**Kick-off: raised shaft support for 30 mm shafts**

Our conveyor and fan customers run shafts well above the machine frame, because rollers and fan wheels need room below. They now stack packers under ordinary bearing blocks. We want a high centre pillow block bearing, used in pairs. Plan for 20,000 a year.

**Fits to**
- Plain shaft, 30 h7. Customers would rather not machine it.
- Shaft axis 90 mm above the frame, within 0.2 mm.
- Frames already drilled for two M14 bolts, 121 mm apart, with 28 mm washers. Holes can be off by 2 mm along the block and 1 mm across it.
- Grease gun for DIN 71412 cone heads.

**Limits**
- 185 mm long, 60 mm along the shaft and 155 mm high, everything included.
- 2 kg at most.

**Loads and duty**
- 10 kN straight down at standstill or in a shock.
- 2 kN along the shaft, either way, as a rare static peak.
- 1.5 kN radial at 1,500 rpm for 20,000 hours (90% survival).
- Frames are welded and not machined true. A block may sit up to 2.5 degrees out of line with the shaft. The angle is set at fitting and then stays.

**Surroundings and service**
- Dust and splashed water, -10 to +60 °C.
- Greased every few months while running.
- Fitted with hand tools. A worn bearing must be replaceable without scrapping its support.

Processes and suppliers are open.

# The design

**What the brief comes down to**

Three load cases set the sizes. The 10 kN downward load sets the balls. The 2 kN along the shaft acts 90 mm above the frame and bends the support. The running load sets the life: 20,000 h at 1,500 rpm is 1,800 million turns. The 2.5 degrees of misalignment decides the kind of bearing.

**1. One tall housing, not a low block on a packer**

A standard low block for this bolt pattern has its axis 42.9 mm up, so it needs a 47 mm packer. In solid steel, 165 x 50 x 47 mm weighs 3.0 kg, over the limit before the bearing is added. A hollow packer is a second casting with one more joint. I put the full 90 mm into one cast iron housing, 165 x 50 mm at the feet and 130 mm to its crown.

**2. The whole bearing swivels, not the shaft inside it**

A self-aligning bearing lets the inner ring tilt inside the outer ring, but then the seals must follow. At 2.5 degrees, a seal 7 mm from the ball plane sees the shaft side move 0.3 mm sideways. A lip 0.2 mm tight per side would open.

So I use a sealed deep groove bearing whose outer ring is a 62 mm sphere, seated in a matching sphere. Rings and seals tilt together. Sphere and balls share one centre, so swivelling doesn't change the shaft height. It is rated for 3 degrees each way.

**3. Nine balls**

Balls of 9.525 mm on a 46 mm pitch circle give a dynamic rating of about 19.5 kN by the ISO 281 formula. Life is (19.5 / 1.5)³ = 2,200 million turns, or 24,400 h. The static rating is 13.8 x 9 x 9.525² = 11.3 kN.

Eight balls would give 10.0 kN static, with no margin, and about 19,300 h, which is too short. Both rings are 100Cr6, hardened at the raceways and ground. The groove radius is 4.95 mm, 52% of the ball. The diametral play is 0.02 mm.

**4. Loading slots, not a split housing**

A cap would need two screws and a joint through the seat, bored as a pair. Instead the seat is one piece with two slots at the back. Across both, they span 67 mm and are 22 mm wide. The bearing, 62 mm across and 19 mm wide at its outer ring, enters edgewise and is swung square.

The seat's mouth is 59.6 mm, so it overlaps the sphere by 1.2 mm all round except at the slots. That leaves about 174 mm² to take thrust towards the back: 2,000 / 174 = 11 MPa. At the front, the grease groove of decision 9 leaves about 103 mm²: 2,000 / 103 = 19 MPa. The slots lie level with the shaft, so they stay clear of the bottom of the seat, which carries the 10 kN.

**5. A ribbed pedestal**

A plain web 80 mm wide and 9 mm thick would see 2,000 x 75 / 1,080 = 139 MPa from thrust, too close to the strength of a common 200 MPa grey iron.

I add a rib at each side, 7 to 8 mm thick and 28 mm deep, flaring to 50 mm at the feet. The worst section lies about 36 mm above the soles, with a modulus of 2,440 mm³: 2,000 x 54 / 2,440 = 44 MPa. The ribs stand over the feet, so the downward load goes straight into the frame. A bridge joins the feet and stays 4.5 mm off the floor, so only the soles touch the frame.

**6. Feet for imperfect frames**

Slots of 17 x 21 mm leave an M14 bolt 3.5 mm each way along the block and 1.5 mm across. The pads are milled flat at 18 mm, because their cast tops slope with the draft. Each foot has a dowel land, which the fitter can drill where sideways load could shift the block.

**7. Locking to a plain shaft**

An eccentric collar adds a part and suits one direction of rotation best. I take two M6 set screws with knurled cup points, 120 degrees apart, in a long end of the inner ring. A 3 mm key drives them.

At 5.5 N m each screw presses with about 5.5 / (0.2 x 0.006) = 4.6 kN. Friction at both tips and the far side of the bore holds roughly 0.15 x 3 x 4.6 = 2.1 kN. That has no useful margin over 2 kN, so with the screws alone, full thrust would need a dimple, flat or shoulder on the shaft.

To spare customers that work, each block comes with a bought one-piece steel clamp collar, 54 mm across and 15 mm wide. The fitter clamps it to the shaft against the short end of the inner ring. The two blocks of a pair face opposite ways, so each takes the thrust in one direction. The collar's M6 screw, at 10 N m, pulls with 10 / (0.2 x 0.006) = 8.3 kN, and so does the uncut side opposite. Each half then presses on the shaft with 16.6 kN. At a friction of only 0.1 that holds 0.1 x 2 x 16.6 = 3.3 kN, less what bending the collar takes; its grip is to be tested. The collar lies loose in the box, since it has nothing to grip until the shaft is in, and the model shows the block without it.

**8. Dirt out, old grease out**

A steel slinger turns with the inner ring on each side. Its rim runs 0.4 mm inside the outer ring's mouth. Behind it a nitrile lip rubs on the ground inner ring, 0.4 mm tight on the diameter. The lip leans outward, so old grease can lift it and leave.

**9. A grease way that survives swivelling**

An M6 nipple in the crown feeds a groove round the seat, 4 mm wide. A 1.5 mm hole in the outer ring leads from there to the balls. At 3 degrees the hole moves 1.6 mm, and 1.1 mm of its width still faces the groove.

The ring is a close fit in the seat and could creep round. A 1.5 mm spring pin stands out of it into a loading slot and meets the slot's walls.

**How each piece is made at 20,000 a year**

- **Housing:** green sand casting, parted in the ball plane. This asks for 2 degrees of draft, rounded corners and 2.5 mm of stock on the soles. Sand cores form the sole hollows. Chills cool the thick iron where ribs meet boss. Soles, pads and slots are milled, the nipple port is machined, the seat is turned, and the rest is painted.
- **Rings:** forged blanks, turned, drilled or tapped while soft, hardened, ground, raceways honed.
- **Cage halves, seal carriers, slingers:** pressed from DC01 strip.
- **Seals:** nitrile rubber, compression moulded onto their carriers.
- **Bought:** balls, rivets, set screws (ISO 4029), spring pin (ISO 8752), grease nipple (DIN 71412 A) and clamp collar.

**From loose balls to a finished block**

1. Gauge the rings and choose the ball grade. Lay the inner ring off centre and feed in nine balls.
2. Centre the ring, spread the balls and rivet the cage halves round them.
3. Add about 3 ml of lithium grease. Snap in the seals, then press on the slingers.
4. Press in the stop pin.
5. Slide the bearing edgewise into the loading slots and swing it square, grease hole towards the groove.
6. Start the set screws clear of the bore and fit the nipple.
7. Pack the block with its clamp collar and the fitting instructions.

**Check against the brief**

| Target | Verdict |
|---|---|
| 20,000 a year | Processes chosen for it; not costed |
| 30 h7 shaft | Met: bore 30 +0.018/0 on a shaft 30 0/-0.021 leaves 0 to 0.039 mm of play |
| Axis 90 mm within 0.2 | Drawn at 90; spread to be tested on machined castings |
| M14 at 121 mm, off by 2 and 1 mm | Met: 3.5 and 1.5 mm of room; at 1 mm across, the washer overhangs its pad by about 0.5 mm |
| DIN 71412 gun | Met: form A nipple, head 6.5 mm across |
| 185 x 60 x 155 mm | Met: 165 x 50 x 139.3 mm with nipple; 25 + 15.9 + 15 + 1.2 = 57.1 mm along the shaft with the collar, whose edge swings out 1.2 mm at 2.5 degrees |
| 2 kg | Met: about 1.7 kg, or 1.9 kg with the collar's 0.19 kg |
| 10 kN down | Met at standstill: 11.3 kN static rating, a factor of 1.13; quiet running after shocks to be tested. Ribs and web average 10,000 / 1,000 = 10 MPa |
| 2 kN along the shaft | Met by calculation: bearing and housing carry it, and the collar holds 3.3 kN on a plain shaft; its grip to be tested |
| 20,000 h | Met by calculation for the radial load alone: 24,400 h. Both blocks are locked to the shaft, so a shaft warmer than its frame can add thrust; the longest span and temperature difference this allows must be worked out before release |
| 2.5 degrees | Met: 3 degrees |
| Dust, splashes, -10 to +60 °C | To be tested |
| Greasing while running | Grease way open at full tilt; lip venting to be tested |
| Hand tools, replaceable bearing | Met: hexagon keys, spanner and a bar in the bore to swing the bearing out; effort at the tightest seat to be tested |

**Trade-offs and open points**

- Thrust that keeps reversing should stay below 1.1 kN, because grey iron tires under bending.
- Too much grease can push a seal out. I estimate 400 N for that, to be tested. This stays open until the fitting instructions give a largest dose per greasing that the lips can vent.
- Only the press fit of its own short collar on the inner ring holds each slinger, so the slinger's bore must be gauged.
- Chills may leave hard spots near the seat; the first castings must be checked.
- The shaft end, set screws and collar turn in the open, so the machine must guard them. With a guard over the whole block, greasing while running would put a hand inside it, so the fitting instructions call for one that leaves the crown's nipple outside; grease flow at -10 °C is to be tested.

design.py (build123d, millimetres) builds the pieces and their assembly, and ends with product, the parts list, where each made piece names the folder of its shop programs. Its other words: bodies: what moves as one, the first standing still; joins: how the copies of a body hold; joints: a tree, each at 0 in the pose drawn; holds_by: the pair that keeps a setting, or hand, or load; flexible: thin and springy; stops: copies that meet at the end of a range; couples: gears, screws, belts and cables; order: each copy with the way it comes from, and how far; show: about six seconds of the product at work; stands: false if it is held, hung or bolted down; mounted: what a wall, door or bench holds; comes_out: pulls right out; planet: wheels on a carrier; carries: the load of its use; yearly: how many are made in a year; spec: the ratings, loads, sizes and flows of such a product; turn: leaves its place by turning; aside: pushed off its place meanwhile; fills: oil, gas, sand, potting or vacuum in a vessel, not drawn; tolerances: datums, sizes and fits that matter, by piece.

FILE: design.py
"""High centre pillow block, type UCPH206: a sealed ball bearing insert that swivels in a tall iron housing."""
import math
from functools import cache

from build123d import *


# Every made piece lies with the shaft along its z; +z is the front, where the inner ring is long.
# Housing: origin between the soles, y up, parted at z = 0
CENTRE_H = 90
CROWN_R = 40
BASE_L, BASE_W = 165, 50
BOSS_W = 28
FLARE_H = 44  # the ribs widen from here down to the feet
TOE_H, HEEL_H, FOOT_H = 13, 15.5, 18
PAD_W, PAD_END, PAD_SLOPE = 28, 76, 20
PAD_STOCK, PAD_FROM, PAD_ROOT_R = 2, 41.5, 1.524  # the drafted pads are milled flat for the washers
LAND_X, LAND_W = 69, 10.5  # dowel lands
BOLT_PITCH, SLOT_L, SLOT_W = 121, 21, 17  # for M14 bolts, as on the UCP 206 frame
GAP_W, BRIDGE_UNDER, BRIDGE_TOP = 53, 4.5, 15
POCKET_W, POCKET_ARCH_R, POCKET_LOBE_R, POCKET_CORNER_R = 64, 39.5, 7.5, 5.5
WEB = 9
RECESS_D, SEAT_W = 65.5, 19
MOUTH_D = 59.6  # passes the inner ring edgewise
LOADING_L, LOADING_W = 67, 22  # loading slots at the back
HOLLOW_W, HOLLOW_DEEP = 38, 5.5  # in each sole
HOLLOW_X, HOLLOW_L, HOLLOW_RIB = 56, 20, 24  # solid iron stays under the foot's root, the washer and the dowel land
DRAFT = 2
EDGE_R, FILLET_R, CORNER_R, ROOT_R = 1.5, 3, 4, 5
EDGE_BREAK = 0.4  # chamfer on the rims of the milled soles, pads and slots; drawn square
SOLE_STOCK, CAST_BORE_D = 2.5, 55.5  # as cast
CHILL_X, CHILL_H, CHILL_D = 31, 63.5, 12  # on the flats where the ribs meet the boss
GREASE_Z = 5  # plane of the seat's groove and the outer ring's hole
GROOVE_W, GROOVE_D = 4, 63.5  # meets the ring's hole at full tilt
NIPPLE_Z = 4.5
SPOT_D, SPOT_H = 8.5, 128.8  # spot face under the nipple; it cleans up on a crown cast 0.8 low

# Insert UC206: origin at the centre of its sphere
SPHERE_D, SEAT_PLAY = 62, 0.01  # ring 62 0/-0.013 in a seat 62 J7
OUTER_W = 19
OUTER_BORE = 52
BORE_D, INNER_D = 30.01, 40.2  # bore 30 +0.018/0, for a shaft 30 h6 to h8
INNER_W, SHORT_END = 38.1, 15.9
BORE_CHAMFER, INNER_EDGE_R, OUTER_CHAMFER = 1, 1.5, 0.2
BALLS, BALL_D, PITCH_D = 9, 9.525, 46
RACE_R, RADIAL_PLAY = 4.95, 0.02
SEAL_MOUTH_D = 54.8
SEAL_Z, SEAL_GROOVE_W, SEAL_GROOVE_D = 6.3, 1.5, 55.8
GREASE_HOLE_D, GREASE_HOLE_ANGLE = 1.5, 90
PIN_D, PIN_L, PIN_WALL, PIN_SLIT, PIN_TAPER = 1.5, 4, 0.3, 0.18, 0.35  # ISO 8752 as fitted (1.75 across when free)
PIN_PROUD, PIN_ANGLE, PIN_Z = 1.7, -10, -4.1  # its hole keeps 1.5 from raceway and seal groove
SCREW_D, SCREW_PITCH, SCREW_L, SCREW_KEY, SCREW_FROM_END = 6, 1, 8, 3, 5  # ISO 4029 M6
SCREW_SOCKET, CUP_D, SCREW_SINK_D = 3.5, 3, 6.7
SCREW_ANGLES = (210, 330)
SCREW_BACKED_OFF = 0.3
CAGE_T, CAGE_W, POCKET_PLAY, CAGE_BEND_R = 0.76, 4.8, 0.1, 0.8
RIVET_D, RIVET_HOLE, RIVET_HEAD_D, RIVET_HEAD_H = 1.4, 1.5, 2.45, 0.84
CARRIER_T, CARRIER_ID, CARRIER_OD = 0.46, 44.5, 54
BEAD_SQUEEZE, BEAD_Z, BEAD_W = 0.3, 0.9, 0.25  # heights on the seal count from the carrier's inner face
LIP_SQUEEZE, LIP_Z, LIP_TIP = 0.2, 0.65, 0.25  # bent onto its land, the lip keeps 0.5 from slinger and cage
KNEE_D, KNEE_Z, KNEE_T, KNEE_W = 41.6, -0.6, 0.9, 0.3  # where the lip hinges
SLINGER_T, SLINGER_D, SLINGER_Z = 0.38, 54, 9.8
COLLAR_H, RIM_H, SLINGER_BEND_R, COLLAR_TIGHT = 1.9, 1.4, 0.4, 0.1
SWIVEL = 3  # rated misalignment, degrees each way
STATIC_RATING, THRUST = 11300, 2200  # newtons

# Grease nipple DIN 71412 A, M6
GREASE_NIPPLE_D = 6  # thread, major diameter
GREASE_NIPPLE_DEEP = 5.5  # length of the thread
GREASE_NIPPLE_AF = 7  # hexagon, across flats
GREASE_NIPPLE_BODY = 3  # height of the hexagon
GREASE_NIPPLE_ANGLE = 0  # the head's lean from the thread's axis
GREASE_NIPPLE_Z = 3  # height at which the head's axis leaves the thread's
GREASE_NIPPLE_OUT = 0  # along the head's axis to its foot
GREASE_NIPPLE_HEAD = 6.5  # diameter of the head's bead, which the coupler grips

LEAN = math.tan(math.radians(DRAFT))
PAD_H = FOOT_H + PAD_STOCK  # as cast, at the parting
LONG_END = INNER_W - SHORT_END
SCREW_Z = LONG_END - SCREW_FROM_END
RING_SPHERE_R = (SPHERE_D - SEAT_PLAY) / 2
INNER_RACE_AT = (PITCH_D - BALL_D) / 2 - RADIAL_PLAY / 4 + RACE_R  # radii of the groove arcs' centres
OUTER_RACE_AT = (PITCH_D + BALL_D) / 2 + RADIAL_PLAY / 4 - RACE_R
PIN_FOOT_R = math.sqrt(RING_SPHERE_R**2 - PIN_Z**2) + PIN_PROUD - PIN_L
BALL_STEP = 360 / BALLS
BALL_ANGLES = [270 + k * BALL_STEP for k in range(BALLS)]
RIVET_ANGLES = [a + BALL_STEP / 2 for a in BALL_ANGLES]
ON_FLOOR = (Align.CENTER, Align.CENTER, Align.MIN)


def radial(angle, r, z):
    """A place at radius r from the shaft, its z pointing outward."""
    return Rot(0, 0, angle) * Pos(r, 0, z) * Rot(0, 90, 0)


def at_height(sketch, y):
    return [v for v in sketch.vertices() if abs(v.Y - y) < 1e-3]


def walls(part):
    return part.faces().sort_by(Axis.Z)[1:-1]


def cast_pocket(outline, floor, radius):
    """The room that a pocket takes, from its floor out past the front."""
    with BuildPart() as pocket:
        extrude(Pos(0, 0, floor) * outline, BASE_W / 2)
        draft(walls(pocket), Plane.XY.offset(floor), -DRAFT)
        fillet(pocket.edges().group_by(Axis.Z)[0], radius)
    return pocket.part


def web_pocket():
    with BuildSketch() as outline:
        with Locations((0, (BRIDGE_TOP + CENTRE_H) / 2)):
            Rectangle(POCKET_W, CENTRE_H - BRIDGE_TOP)
        with Locations((0, CENTRE_H)):
            Circle(POCKET_ARCH_R, mode=Mode.SUBTRACT)
        fillet(outline.vertices().group_by(Axis.Y)[-1], POCKET_LOBE_R)
        fillet(at_height(outline, BRIDGE_TOP), POCKET_CORNER_R)
    return cast_pocket(outline.sketch, WEB / 2, CORNER_R)


def recess():
    with BuildSketch() as outline:
        with Locations((0, CENTRE_H)):
            Circle(RECESS_D / 2)
    return cast_pocket(outline.sketch, SEAT_W / 2, EDGE_R)


def loading_slots():
    with BuildSketch() as outline:
        with Locations((0, CENTRE_H)):
            RectangleRounded(LOADING_L, LOADING_W, FILLET_R)
    return cast_pocket(outline.sketch, 0, FILLET_R - 1)


def foot_gap():
    """The room between the feet, under and in front of the bridge."""
    edge = (BRIDGE_UNDER + BOSS_W / 2 * LEAN, BOSS_W / 2)
    with BuildPart() as gap:
        with BuildSketch(Plane.YZ) as section:
            Polygon((-PAD_H, 0), (BRIDGE_UNDER, 0), edge, (2 * PAD_H, BOSS_W / 2), (2 * PAD_H, BASE_W), (-PAD_H, BASE_W), align=None)
            fillet(section.vertices().sort_by_distance(edge)[0], EDGE_R)
        extrude(amount=GAP_W / 2, both=True)
        draft(gap.faces().filter_by(Axis.X), Plane.XY, -DRAFT)
        fillet([e for e in gap.edges() if abs(e.center().X) > 1 and 0 < e.center().Y < 1.5 * PAD_H and e.center().Z < BOSS_W], FILLET_R - 1)
    return gap.part


def bolt_pad():
    """The front half of the right foot's pad, blended into the pedestal and the foot's sloping top."""
    fall = (HEEL_H - TOE_H) / (BASE_L / 2 - CROWN_R)
    foot = Plane((CROWN_R, HEEL_H, 0), x_dir=(1, -fall, 0), z_dir=(fall, 1, LEAN * math.hypot(1, fall)))
    top = Plane((BOLT_PITCH / 2, PAD_H, 0), x_dir=(1, 0, 0), z_dir=(0, 1, LEAN))
    with BuildPart() as pad:
        with BuildSketch(top.offset(ROOT_R)):
            with Locations((PAD_END - BOLT_PITCH / 2, 0)):
                SlotOverall(PAD_END - GAP_W / 4, PAD_W, align=(Align.MAX, Align.CENTER))
        extrude(amount=TOE_H - PAD_H - ROOT_R - 1)
        draft([f for f in pad.faces() if abs(f.normal_at().Y) < 0.5], top, PAD_SLOPE)
        with BuildSketch():
            with Locations((CROWN_R - 0.1, PAD_H)):
                RectangleRounded(BASE_W, PAD_H, FILLET_R, align=Align.MIN)
        extrude(amount=BASE_W, dir=(-LEAN, -LEAN, 1), both=True, mode=Mode.SUBTRACT)
        with Locations(foot):
            Box(BASE_L, BASE_W, FILLET_R, align=(Align.CENTER, Align.CENTER, Align.MAX))
        split(bisect_by=Plane.YZ.offset(CROWN_R - FILLET_R))
        fillet([e for e in pad.edges() if e.geom_type in (GeomType.CIRCLE, GeomType.ELLIPSE) and e.center().Y > TOE_H - 1 and e.center().X > BOLT_PITCH / 2], EDGE_R)
        Box(BASE_L - 3 * EDGE_R, 4 * PAD_H, PAD_W / 2 + CORNER_R, align=ON_FLOOR, mode=Mode.INTERSECT)
    return pad.part


@cache
def make_casting():
    """The housing as it leaves the sand, but for the cored hollows."""
    with BuildPart() as half:
        with BuildSketch() as outline:  # feet, pedestal, crown and one dowel land
            right = [(BASE_L / 2, -SOLE_STOCK), (BASE_L / 2, TOE_H), (CROWN_R, HEEL_H), (CROWN_R, CENTRE_H)]
            Polygon(*right, *[(-x, y) for x, y in reversed(right)], align=None)
            with Locations((0, CENTRE_H)):
                Circle(CROWN_R)
            fillet(at_height(outline, HEEL_H), ROOT_R)
            with Locations((LAND_X, PAD_H)):
                Trapezoid(LAND_W + PAD_H * math.tan(math.radians(PAD_SLOPE)), PAD_H / 2, 90 - PAD_SLOPE, align=(Align.CENTER, Align.MAX))
            fillet([v for v in outline.vertices() if abs(v.X - LAND_X) < LAND_W and v.Y < PAD_H - 1], EDGE_R)
            fillet(at_height(outline, PAD_H), EDGE_R + 1)
        extrude(amount=BASE_W / 2 + 1)
        draft(walls(half), Plane.XY, DRAFT)
        with BuildSketch(Plane.YZ) as side:  # the ribs flare out to the feet
            with BuildLine():
                rim = Polyline((HEEL_H, BASE_W / 2), (-PAD_H, BASE_W / 2), (-PAD_H, 0), (2 * CENTRE_H, 0), (2 * CENTRE_H, BOSS_W / 2), (FLARE_H, BOSS_W / 2))
                TangentArc(rim @ 1, rim @ 0, tangent=(-1, 0))
            make_face()
            fillet(side.vertices().sort_by_distance((HEEL_H, BASE_W / 2))[0], CORNER_R)
        ribs = extrude(amount=BASE_L, both=True, mode=Mode.PRIVATE)
        with Locations((LAND_X, 0)):  # the land runs on to the foot's edge
            land = Box(2 * LAND_W, 2 * PAD_H + 1, BASE_W / 2, align=ON_FLOOR, mode=Mode.PRIVATE)
        add(ribs + land, mode=Mode.INTERSECT)
        add([web_pocket(), foot_gap(), recess()], mode=Mode.SUBTRACT)
        fronts = half.edges().filter_by_position(Axis.Z, BASE_W / 2 - 0.01, BASE_W / 2 + 0.01)
        fillet([e for e in fronts if abs(e.tangent_at(0.5).Y) > 0.99 and e.center().Y < TOE_H / 2], CORNER_R)  # corners of the feet
        for y in (CENTRE_H + CROWN_R, CENTRE_H - POCKET_ARCH_R, CENTRE_H + RECESS_D / 2):  # rims of outline, pocket and recess
            fillet(half.edges().sort_by_distance((0, y, BOSS_W / 2))[0], EDGE_R)
        add([bolt_pad(), mirror(bolt_pad(), Plane.YZ, mode=Mode.PRIVATE)])
        with Locations((0, CENTRE_H)):
            Cone(CAST_BORE_D / 2, CAST_BORE_D / 2 + BOSS_W * LEAN, BOSS_W, align=ON_FLOOR, mode=Mode.SUBTRACT)
    with BuildPart() as casting:
        add([half.part, Rot(0, 180, 0) * half.part])  # the back is the front turned round, so the lands lie crosswise
        add(Rot(0, 180, 0) * loading_slots(), mode=Mode.SUBTRACT)
    return casting.part


def sole_hollow():
    """Under the right foot, on both sides of the rib that the bolt clamps."""
    with BuildPart() as hollow:
        with BuildSketch(Plane.XZ.offset(-HOLLOW_DEEP)):
            with Locations((HOLLOW_X, (HOLLOW_W + HOLLOW_RIB) / 4)):
                SlotOverall(HOLLOW_L, (HOLLOW_W - HOLLOW_RIB) / 2)
        extrude(amount=HOLLOW_DEEP + SOLE_STOCK)
        draft(hollow.faces().sort_by(Axis.Y)[1:-1], Plane.XZ.offset(-HOLLOW_DEEP), -DRAFT)
        fillet(hollow.edges().group_by(Axis.Y)[-1], FILLET_R)
        mirror(about=Plane.XY)
    return hollow.part


def make_housing():
    with BuildPart() as housing:
        add(make_casting())
        add([sole_hollow(), Rot(0, 180, 0) * sole_hollow()], mode=Mode.SUBTRACT)
        split(bisect_by=Plane.XZ, keep=Keep.BOTTOM)
        with BuildSketch():  # washer seats
            with GridLocations(2 * PAD_FROM + BASE_W, 0, 2, 1), Locations((0, FOOT_H)):
                RectangleRounded(BASE_W, FOOT_H, PAD_ROOT_R, align=(Align.CENTER, Align.MIN))
        extrude(amount=BASE_W, both=True, mode=Mode.SUBTRACT)
        with BuildSketch(Plane.XZ):
            with GridLocations(BOLT_PITCH, 0, 2, 1):
                SlotOverall(SLOT_L, SLOT_W)
        extrude(amount=-2 * PAD_H, mode=Mode.SUBTRACT)
        with Locations((0, CENTRE_H)):
            Sphere(SPHERE_D / 2, rotation=(0, 0, -90), mode=Mode.SUBTRACT)  # seat of the UC206 insert
            Cylinder(MOUTH_D / 2, BOSS_W, mode=Mode.SUBTRACT)
        with Locations((0, CENTRE_H, GREASE_Z)):
            Cylinder(GROOVE_D / 2, GROOVE_W, mode=Mode.SUBTRACT)
        with Locations(Plane((0, SPOT_H, NIPPLE_Z), z_dir=(0, 1, 0))):
            Cylinder(SPOT_D / 2, GREASE_NIPPLE_BODY, align=ON_FLOOR, mode=Mode.SUBTRACT)
            Hole(GREASE_NIPPLE_D / 2, CROWN_R / 2)  # M6 x 1, through into the groove
    return housing.part


def make_outer_ring():
    with BuildPart() as ring:
        with BuildSketch(Plane.XZ) as section:
            Circle(RING_SPHERE_R)
            with Locations((OUTER_BORE / 2, 0)):
                Rectangle(SPHERE_D, OUTER_W, align=(Align.MIN, Align.CENTER), mode=Mode.INTERSECT)
            with Locations((OUTER_RACE_AT, 0)):
                Circle(RACE_R, mode=Mode.SUBTRACT)
            with GridLocations(0, 2 * SEAL_Z + OUTER_W / 2, 1, 2):
                Rectangle(SEAL_MOUTH_D, OUTER_W / 2, mode=Mode.SUBTRACT)
            with GridLocations(0, 2 * SEAL_Z + SEAL_GROOVE_W, 1, 2):
                Rectangle(SEAL_GROOVE_D, SEAL_GROOVE_W, mode=Mode.SUBTRACT)
            chamfer(at_height(section, OUTER_W / 2) + at_height(section, -OUTER_W / 2), OUTER_CHAMFER)
        revolve(axis=Axis.Z)
        with Locations(radial(GREASE_HOLE_ANGLE, PITCH_D / 2, GREASE_Z)):
            Cylinder(GREASE_HOLE_D / 2, OUTER_W, align=ON_FLOOR, mode=Mode.SUBTRACT)
        with Locations(radial(PIN_ANGLE, PIN_FOOT_R, PIN_Z)):
            Cylinder(PIN_D / 2, PIN_L, align=ON_FLOOR, mode=Mode.SUBTRACT)
    return ring.part


def make_inner_ring():
    with BuildPart() as ring:
        with BuildSketch(Plane.XZ) as section:
            with Locations((BORE_D / 2, -SHORT_END)):
                Rectangle((INNER_D - BORE_D) / 2, INNER_W, align=Align.MIN)
            fillet(section.vertices().group_by(Axis.X)[-1], INNER_EDGE_R)
            chamfer(section.vertices().group_by(Axis.X)[0], BORE_CHAMFER)
            with Locations((INNER_RACE_AT, 0)):
                Circle(RACE_R, mode=Mode.SUBTRACT)
        revolve(axis=Axis.Z)
        with Locations(*[radial(a, INNER_D / 2, SCREW_Z) for a in SCREW_ANGLES]):
            CounterSinkHole(SCREW_D / 2, SCREW_SINK_D / 2, INNER_D / 2, 90)  # lip and slinger pass over these mouths
    return ring.part


def cage_form(lift):
    """All that lies under the cage's sheet at that height above its mating face."""
    dome = BALL_D / 2 + POCKET_PLAY + lift
    with BuildPart() as form:
        with Locations((0, 0, lift)):
            Cylinder(PITCH_D * 0.8, BALL_D, align=(Align.CENTER, Align.CENTER, Align.MAX))
        with PolarLocations(PITCH_D / 2, BALLS, BALL_ANGLES[0]):
            Sphere(dome)
        fillet([e for e in form.edges() if abs(e.center().Z - lift) < 1e-3 and e.radius < BALL_D], CAGE_BEND_R + CAGE_T - lift)
    return form.part


def make_cage_half():
    with BuildPart() as cage:
        Cylinder((PITCH_D + CAGE_W) / 2, BALL_D, align=ON_FLOOR)
        Hole((PITCH_D - CAGE_W) / 2)
        add(cage_form(CAGE_T), mode=Mode.INTERSECT)
        add(cage_form(0), mode=Mode.SUBTRACT)
        with PolarLocations(PITCH_D / 2, BALLS, RIVET_ANGLES[0]):
            Hole(RIVET_HOLE / 2)
    return cage.part


def make_seal_carrier():
    with BuildPart() as carrier:
        with BuildSketch():
            Circle(CARRIER_OD / 2)
            Circle(CARRIER_ID / 2, mode=Mode.SUBTRACT)
        extrude(amount=CARRIER_T)
    return carrier.part


def make_seal():
    """Its bead snaps into the outer ring's groove and clamps the carrier on the shoulder; its tapered lip leans outward, so that old grease can lift it."""
    bead, lip, knee = SEAL_GROOVE_D / 2 + BEAD_SQUEEZE, INNER_D / 2 - LIP_SQUEEZE, KNEE_D / 2
    root, heel = CARRIER_ID / 2, CARRIER_ID / 2 - 0.5
    with BuildPart() as seal:
        with BuildSketch(Plane.XZ):
            Polygon((root, 0), (CARRIER_OD / 2 + 0.3, 0), (bead, BEAD_Z), (bead, BEAD_Z + BEAD_W), (bead - 0.7, SEAL_GROOVE_W), (heel, SEAL_GROOVE_W),
                    (knee + KNEE_W, KNEE_Z + KNEE_T), (knee, KNEE_Z + KNEE_T), (lip + LIP_TIP, LIP_Z), (lip, LIP_Z), (lip, LIP_Z - LIP_TIP), (knee, KNEE_Z), (knee + KNEE_W, KNEE_Z),
                    (heel, CARRIER_T / 2), (root, CARRIER_T / 2), align=None)  # the mould centres the carrier in this rebate
        revolve(axis=Axis.Z)
        add(make_seal_carrier(), mode=Mode.SUBTRACT)
    return seal.part


def make_slinger():
    """A shallow channel: origin on its outer face, collar and rim point into the bearing."""
    bore, rim, t = (INNER_D - COLLAR_TIGHT) / 2, SLINGER_D / 2, SLINGER_T
    with BuildPart() as slinger:
        with BuildSketch(Plane.XZ) as section:
            Polygon((bore, 0), (bore, -COLLAR_H), (bore + t, -COLLAR_H), (bore + t, -t), (rim - t, -t), (rim - t, -RIM_H), (rim, -RIM_H), (rim, 0), align=None)
            fillet(at_height(section, 0), SLINGER_BEND_R + t)
            fillet(at_height(section, -t), SLINGER_BEND_R)
        revolve(axis=Axis.Z)
    return slinger.part


def make_ball():
    with BuildPart() as ball:
        Sphere(BALL_D / 2)
    return ball.part


def make_rivet():
    with BuildPart() as rivet:
        with BuildSketch(Plane.XZ):
            with BuildLine():
                shank = Polyline((RIVET_HEAD_D / 2, 0), (RIVET_D / 2, 0), (RIVET_D / 2, -CAGE_T), (0, -CAGE_T), (0, RIVET_HEAD_H))
                TangentArc(shank @ 1, shank @ 0, tangent=(1, 0))
            make_face()
        revolve(axis=Axis.Z)
        mirror(about=Plane.XY.offset(-CAGE_T))
    return rivet.part


def make_set_screw():
    with BuildPart() as screw:
        Cylinder(SCREW_D / 2, SCREW_L, align=(Align.CENTER, Align.CENTER, Align.MAX))
        chamfer(screw.edges().sort_by(Axis.Z)[-1], SCREW_D / 10)
        chamfer(screw.edges().sort_by(Axis.Z)[0], (SCREW_D - CUP_D) / 2 - 0.05)
        with Locations((0, 0, -SCREW_L)):
            Cone(CUP_D / 2, 0, CUP_D / 2 * math.tan(math.radians(30)), align=ON_FLOOR, mode=Mode.SUBTRACT)  # the cup bites and locks; its rim's knurl is left plain
        with BuildSketch():
            RegularPolygon(SCREW_KEY / 2, 6, major_radius=False)
        extrude(amount=-SCREW_SOCKET, mode=Mode.SUBTRACT)
    return screw.part


def make_stop_pin():
    with BuildPart() as pin:
        Cylinder(PIN_D / 2, PIN_L, align=ON_FLOOR)
        chamfer(pin.edges().filter_by(GeomType.CIRCLE), PIN_TAPER, PIN_WALL / 2, reference=pin.faces().filter_by(GeomType.CYLINDER)[0])
        Hole(PIN_D / 2 - PIN_WALL)
        with Locations((0, PIN_D / 2)):  # the slit lies in the line of the load
            Box(PIN_SLIT, PIN_D, PIN_L, align=ON_FLOOR, mode=Mode.SUBTRACT)
    return pin.part


def make_grease_nipple_nipple():
    lean = math.radians(GREASE_NIPPLE_ANGLE)
    along = (math.sin(lean), 0, math.cos(lean))
    with BuildPart() as nipple:
        Cylinder(GREASE_NIPPLE_D / 2, GREASE_NIPPLE_DEEP, align=(Align.CENTER, Align.CENTER, Align.MAX))
        chamfer(nipple.edges().group_by(Axis.Z)[0], 0.6)
        with BuildSketch():
            RegularPolygon(GREASE_NIPPLE_AF / 2, 6, major_radius=False, rotation=30)  # a flat faces +x
        extrude(amount=GREASE_NIPPLE_BODY)
        with BuildSketch(Plane(origin=(0, 0, GREASE_NIPPLE_Z), x_dir=(along[2], 0, -along[0]), z_dir=(0, -1, 0))):  # half the head
            f = GREASE_NIPPLE_OUT
            Polygon((0, 0), (3, 0), (3, f), (2.45, f + 1.4), (2.45, f + 2.8), (GREASE_NIPPLE_HEAD / 2, f + 3.8), (GREASE_NIPPLE_HEAD / 2, f + 4.9), (1.6, f + 7.5), (0, f + 7.5), align=None)
        revolve(axis=Axis((0, 0, GREASE_NIPPLE_Z), along))
        with Locations(Plane(origin=(0, 0, GREASE_NIPPLE_Z), x_dir=(along[2], 0, -along[0]), z_dir=along).offset(GREASE_NIPPLE_OUT + 7.5)):
            Cylinder(1, 1, mode=Mode.SUBTRACT)
            with Locations((0, 0, -0.9)):
                Sphere(0.9)  # the ball that closes it
        with Locations((0, 0, -GREASE_NIPPLE_DEEP)):
            Cylinder(1.25, GREASE_NIPPLE_DEEP + GREASE_NIPPLE_Z, align=(Align.CENTER, Align.CENTER, Align.MIN), mode=Mode.SUBTRACT)
    return nipple.part


UPRIGHT = Rot(90, 0, 0)
INSERT = Pos(0, 0, CENTRE_H) * UPRIGHT
SIDES = [INSERT, INSERT * Rot(0, 180, 0)]  # front, back
BALL_PLACES = [INSERT * Rot(0, 0, a) * Pos(PITCH_D / 2, 0) for a in BALL_ANGLES]
SCREW_PLACES = [INSERT * radial(a, BORE_D / 2 + SCREW_BACKED_OFF + SCREW_L, SCREW_Z) for a in SCREW_ANGLES]
PIN_PLACE = INSERT * radial(PIN_ANGLE, PIN_FOOT_R, PIN_Z)

if __name__ == "__main__":
    ball, cage_half, rivet, screw = make_ball(), make_cage_half(), make_rivet(), make_set_screw()
    carrier, seal, slinger = make_seal_carrier(), make_seal(), make_slinger()
    assembly = Compound(children=[
        UPRIGHT * make_housing(),  # Housing-1
        INSERT * make_outer_ring(),  # Outer ring-1
        INSERT * make_inner_ring(),  # Inner ring-1
        *[place * ball for place in BALL_PLACES],  # Ball
        *[side * cage_half for side in SIDES],  # Cage half
        *[INSERT * Rot(0, 0, a) * Pos(PITCH_D / 2, 0, CAGE_T) * rivet for a in RIVET_ANGLES],  # Rivet
        *[side * Pos(0, 0, SEAL_Z) * carrier for side in SIDES],  # Seal carrier
        *[side * Pos(0, 0, SEAL_Z) * seal for side in SIDES],  # Seal
        *[side * Pos(0, 0, SLINGER_Z) * slinger for side in SIDES],  # Slinger
        *[place * screw for place in SCREW_PLACES],  # Set screw
        PIN_PLACE * make_stop_pin(),  # Stop pin-1
        Pos(0, -NIPPLE_Z, SPOT_H) * make_grease_nipple_nipple(),  # Grease nipple-1
    ])


def copies(name, count):
    return [f"{name}-{k + 1}" for k in range(count)]


CENTRE, FRONT, BACK = [0, 0, CENTRE_H], [0, -1, 0], [0, 1, 0]
OUTWARD = [[math.cos(math.radians(a)), 0, math.sin(math.radians(a))] for a in SCREW_ANGLES]
PIN_SWING = math.degrees(math.asin((LOADING_W / 2 - PIN_Z * LEAN - PIN_D / 2) / (PIN_FOOT_R + PIN_L)))
PIN_TRAVEL = [-PIN_SWING - PIN_ANGLE, PIN_SWING - PIN_ANGLE]  # from wall to wall of its loading slot
ORBIT = (1 - BALL_D / PITCH_D) / 2  # turns of the cage to one of the shaft
CRESCENT = 4  # the inner ring lies so far off centre while the balls go in at the top
TO_TOP = {f"Ball-{k + 1}": (270 - a) % 360 - 180 for k, a in enumerate(BALL_ANGLES)}

product = {
    "name": "High centre pillow block bearing, 30 mm bore",
    "yearly": 20000,
    "pieces": {
        "Housing": {"folder": "housing", "material": "cast iron", "finish": "#6f9dbf paint"},
        "Outer ring": {"folder": "outer_ring", "material": "bearing steel 100Cr6", "finish": "bright steel"},
        "Inner ring": {"folder": "inner_ring", "material": "bearing steel 100Cr6", "finish": "bright steel"},
        "Cage half": {"folder": "cage_half", "material": "steel DC01", "finish": "bright steel"},
        "Seal carrier": {"folder": "seal_carrier", "material": "steel DC01", "finish": "phosphated steel"},
        "Seal": {"folder": "seal", "material": "rubber NBR", "finish": "black rubber"},
        "Slinger": {"folder": "slinger", "material": "steel DC01", "finish": "blackened steel"},
        "Ball": {"bought": f"BALL {BALL_D}"},
        "Rivet": {"bought": f"RIVET {RIVET_D}x{2 * CAGE_T}"},
        "Set screw": {"bought": f"hexagon socket set screw ISO 4029 M{SCREW_D} x {SCREW_L}, knurled cup point, 45H", "material": "alloy steel", "finish": "blackened steel", "grams": 1.2,
                      "threads": [{"male": True, "d": SCREW_D, "pitch": SCREW_PITCH, "from": [0, 0, 0], "to": [0, 0, -SCREW_L]}]},
        "Stop pin": {"bought": f"slotted spring pin ISO 8752 {PIN_D} x {PIN_L}", "material": "spring steel", "finish": "oiled spring steel", "grams": 0.03, "flexible": True},
        "Grease nipple": {"bought": "grease nipple M6, DIN 71412 A, straight", "material": "brass", "finish": "brass", "grams": 3.1,
                          "threads": [{"male": True, "d": GREASE_NIPPLE_D, "pitch": 1, "from": [0, 0, -GREASE_NIPPLE_DEEP], "to": [0, 0, 0]}]},
    },
    "bodies": {
        "housing": ["Housing-1", "Grease nipple-1"],
        "outer": ["Outer ring-1", "Stop pin-1", *copies("Seal", 2), *copies("Seal carrier", 2)],
        "inner": ["Inner ring-1", *copies("Slinger", 2)],
        "cage": [*copies("Cage half", 2), *copies("Rivet", BALLS)],
        **{name.lower(): [name] for name in copies("Ball", BALLS)},
        "left screw": ["Set screw-1"],
        "right screw": ["Set screw-2"],
    },
    "joins": [
        ["Stop pin-1", "Outer ring-1", "press"],
        *[[f"Seal-{k}", f"Seal carrier-{k}", "overmould"] for k in (1, 2)],
        *[[f"Seal-{k}", "Outer ring-1", "snap"] for k in (1, 2)],
        *[[f"Slinger-{k}", "Inner ring-1", "press"] for k in (1, 2)],
    ],
    "joints": [
        # The shaft sets the swivel and keeps it; no stop ends tilt or lean at the rated angle
        {"name": "swivel", "type": "ball", "on": "housing", "moves": "outer", "at": CENTRE, "axis": FRONT, "holds_by": "load",
         "range": {"tilt": [-SWIVEL, SWIVEL], "lean": [-SWIVEL, SWIVEL], "turn": PIN_TRAVEL}},
        {"name": "shaft", "type": "hinge", "on": "outer", "moves": "inner", "at": CENTRE, "axis": FRONT},
        # The cage rides on the balls, which lie loose in its pockets; neither has a pivot
        {"name": "orbit", "type": "hinge", "on": "outer", "moves": "cage", "at": CENTRE, "axis": FRONT},
        *[{"name": f"roll {k}", "type": "hinge", "on": "cage", "moves": f"ball-{k}", "at": list(place.position), "axis": FRONT} for k, place in enumerate(BALL_PLACES, 1)],
        # The tips meet the machine's shaft after 0.3 turn. The range ends in a flat or dimple 1.2 deep, which full thrust needs if the clamp collar is left off; shaft and collar are not drawn
        *[{"name": name, "type": "screw", "on": "inner", "moves": body, "at": list(place.position), "axis": way, "pitch": SCREW_PITCH, "range": [-540, 1800], "comes_out": True}
          for name, body, place, way in zip(("left lock", "right lock"), ("left screw", "right screw"), SCREW_PLACES, OUTWARD)],
    ],
    "stops": [{"joint": "swivel.turn", "at": end, "between": ["Stop pin-1", "Housing-1"]} for end in PIN_TRAVEL],
    "couples": [
        {"follows": "orbit", "drive": "shaft", "ratio": ORBIT, "between": ["Ball-1", "Outer ring-1"], "friction": True, "planet": True},
        *[{"follows": f"roll {k}", "drive": "shaft", "ratio": -ORBIT * (PITCH_D / BALL_D + 1), "between": [name, "Inner ring-1"], "friction": True, "planet": True}
          for k, name in enumerate(copies("Ball", BALLS), 1)],
    ],
    "order": [
        {"put": ["Housing-1"]},
        # The rubber is not put on its carrier but moulded onto it
        *[{"group": f"seal {k}", "steps": [{"put": [f"Seal carrier-{k}"]}, {"put": [f"Seal-{k}"], "from": way, "travel": 5}]} for k, way in ((1, FRONT), (2, BACK))],
        {"group": "insert", "steps": [
            {"put": ["Outer ring-1"]},
            {"put": ["Inner ring-1"], "from": FRONT, "travel": 40},
            # All nine balls, of the grade that gives the gauged rings their play, go into the crescent first, and are spread once the ring is centred
            *[{"put": [name], "turn": {"at": CENTRE, "axis": FRONT, "angle": angle}, "path": [[0, 0, -CRESCENT / 2], [0, -30, 0]], "aside": {"Inner ring-1": [0, 0, -CRESCENT]}}
              for name, angle in sorted(TO_TOP.items(), key=lambda item: -abs(item[1]))],
            {"put": ["Cage half-1"], "from": FRONT, "travel": 30},
            {"put": ["Cage half-2"], "from": BACK, "travel": 30},
            {"put": copies("Rivet", BALLS), "from": FRONT, "travel": 30},  # their second heads are upset in place; the grease follows
            {"put": ["@seal 1"], "from": FRONT, "travel": 40},
            {"put": ["@seal 2"], "from": BACK, "travel": 40},
            {"put": ["Slinger-1"], "from": FRONT, "travel": 60},  # the press sleeve stops on the inner ring's end face
            {"put": ["Slinger-2"], "from": BACK, "travel": 60},
            {"put": ["Stop pin-1"], "from": list(Plane(PIN_PLACE).z_dir), "travel": 10},
        ]},
        {"put": ["@insert"], "turn": {"at": CENTRE, "axis": [1, 0, 0], "angle": 90}, "from": BACK, "travel": 70},
        *[{"put": [name], "from": way, "travel": 40} for name, way in zip(copies("Set screw", 2), OUTWARD)],
        {"put": ["Grease nipple-1"], "from": [0, 0, 1], "travel": 15},
    ],
    "show": [
        {"move": {"swivel.tilt": SWIVEL}, "seconds": 0.5},
        {"move": {"swivel.tilt": -SWIVEL}, "seconds": 0.7},
        {"move": {"swivel.tilt": 0}, "seconds": 0.5},
        {"move": {"left lock": -180, "right lock": -180}, "seconds": 1},
        {"move": {"shaft": 1080}, "seconds": 3.5, "steady": True},
    ],
    "stands": False,
    "mounted": ["Housing-1"],
    "carries": [{"on": ["Inner ring-1"], "newtons": STATIC_RATING}],
    "fills": [{"in": "Outer ring-1", "of": "lithium grease", "litres": 0.003}],
    # The collar's grip alone holds the slinger: its ironed bore is gauged, so that it is 0.03 to 0.15 tight on the land
    "tolerances": {"Slinger": {"features": [{"at": [(INNER_D - COLLAR_TIGHT) / 2, 0, SLINGER_T - COLLAR_H], "size": "JS10"}]}},
    "spec": {
        "size": [BASE_L, BASE_W, 140],
        "grams": 1700,
        # Of the UCP 206 it has the bolt face and the bore only: its axis stands 90 up
        "mates": [["Housing-1", "UCP 206"], ["Housing-1", f"holes {BOLT_PITCH}"], ["Inner ring-1", "shaft 30 h7"], ["Grease nipple-1", "grease gun DIN 71412"]],
        "loads": [{"on": "Inner ring-1", "newtons": STATIC_RATING, "way": [0, 0, -1], "at": CENTRE}, {"on": "Inner ring-1", "newtons": THRUST, "way": BACK, "at": CENTRE}],
        "flows": [{"of": "grease", "bar": 2, "in": [0, -NIPPLE_Z, SPOT_H - GREASE_NIPPLE_DEEP - 1], "out": [0, -GREASE_Z, CENTRE_H + PITCH_D / 2], "bore": GREASE_HOLE_D}],
    },
}
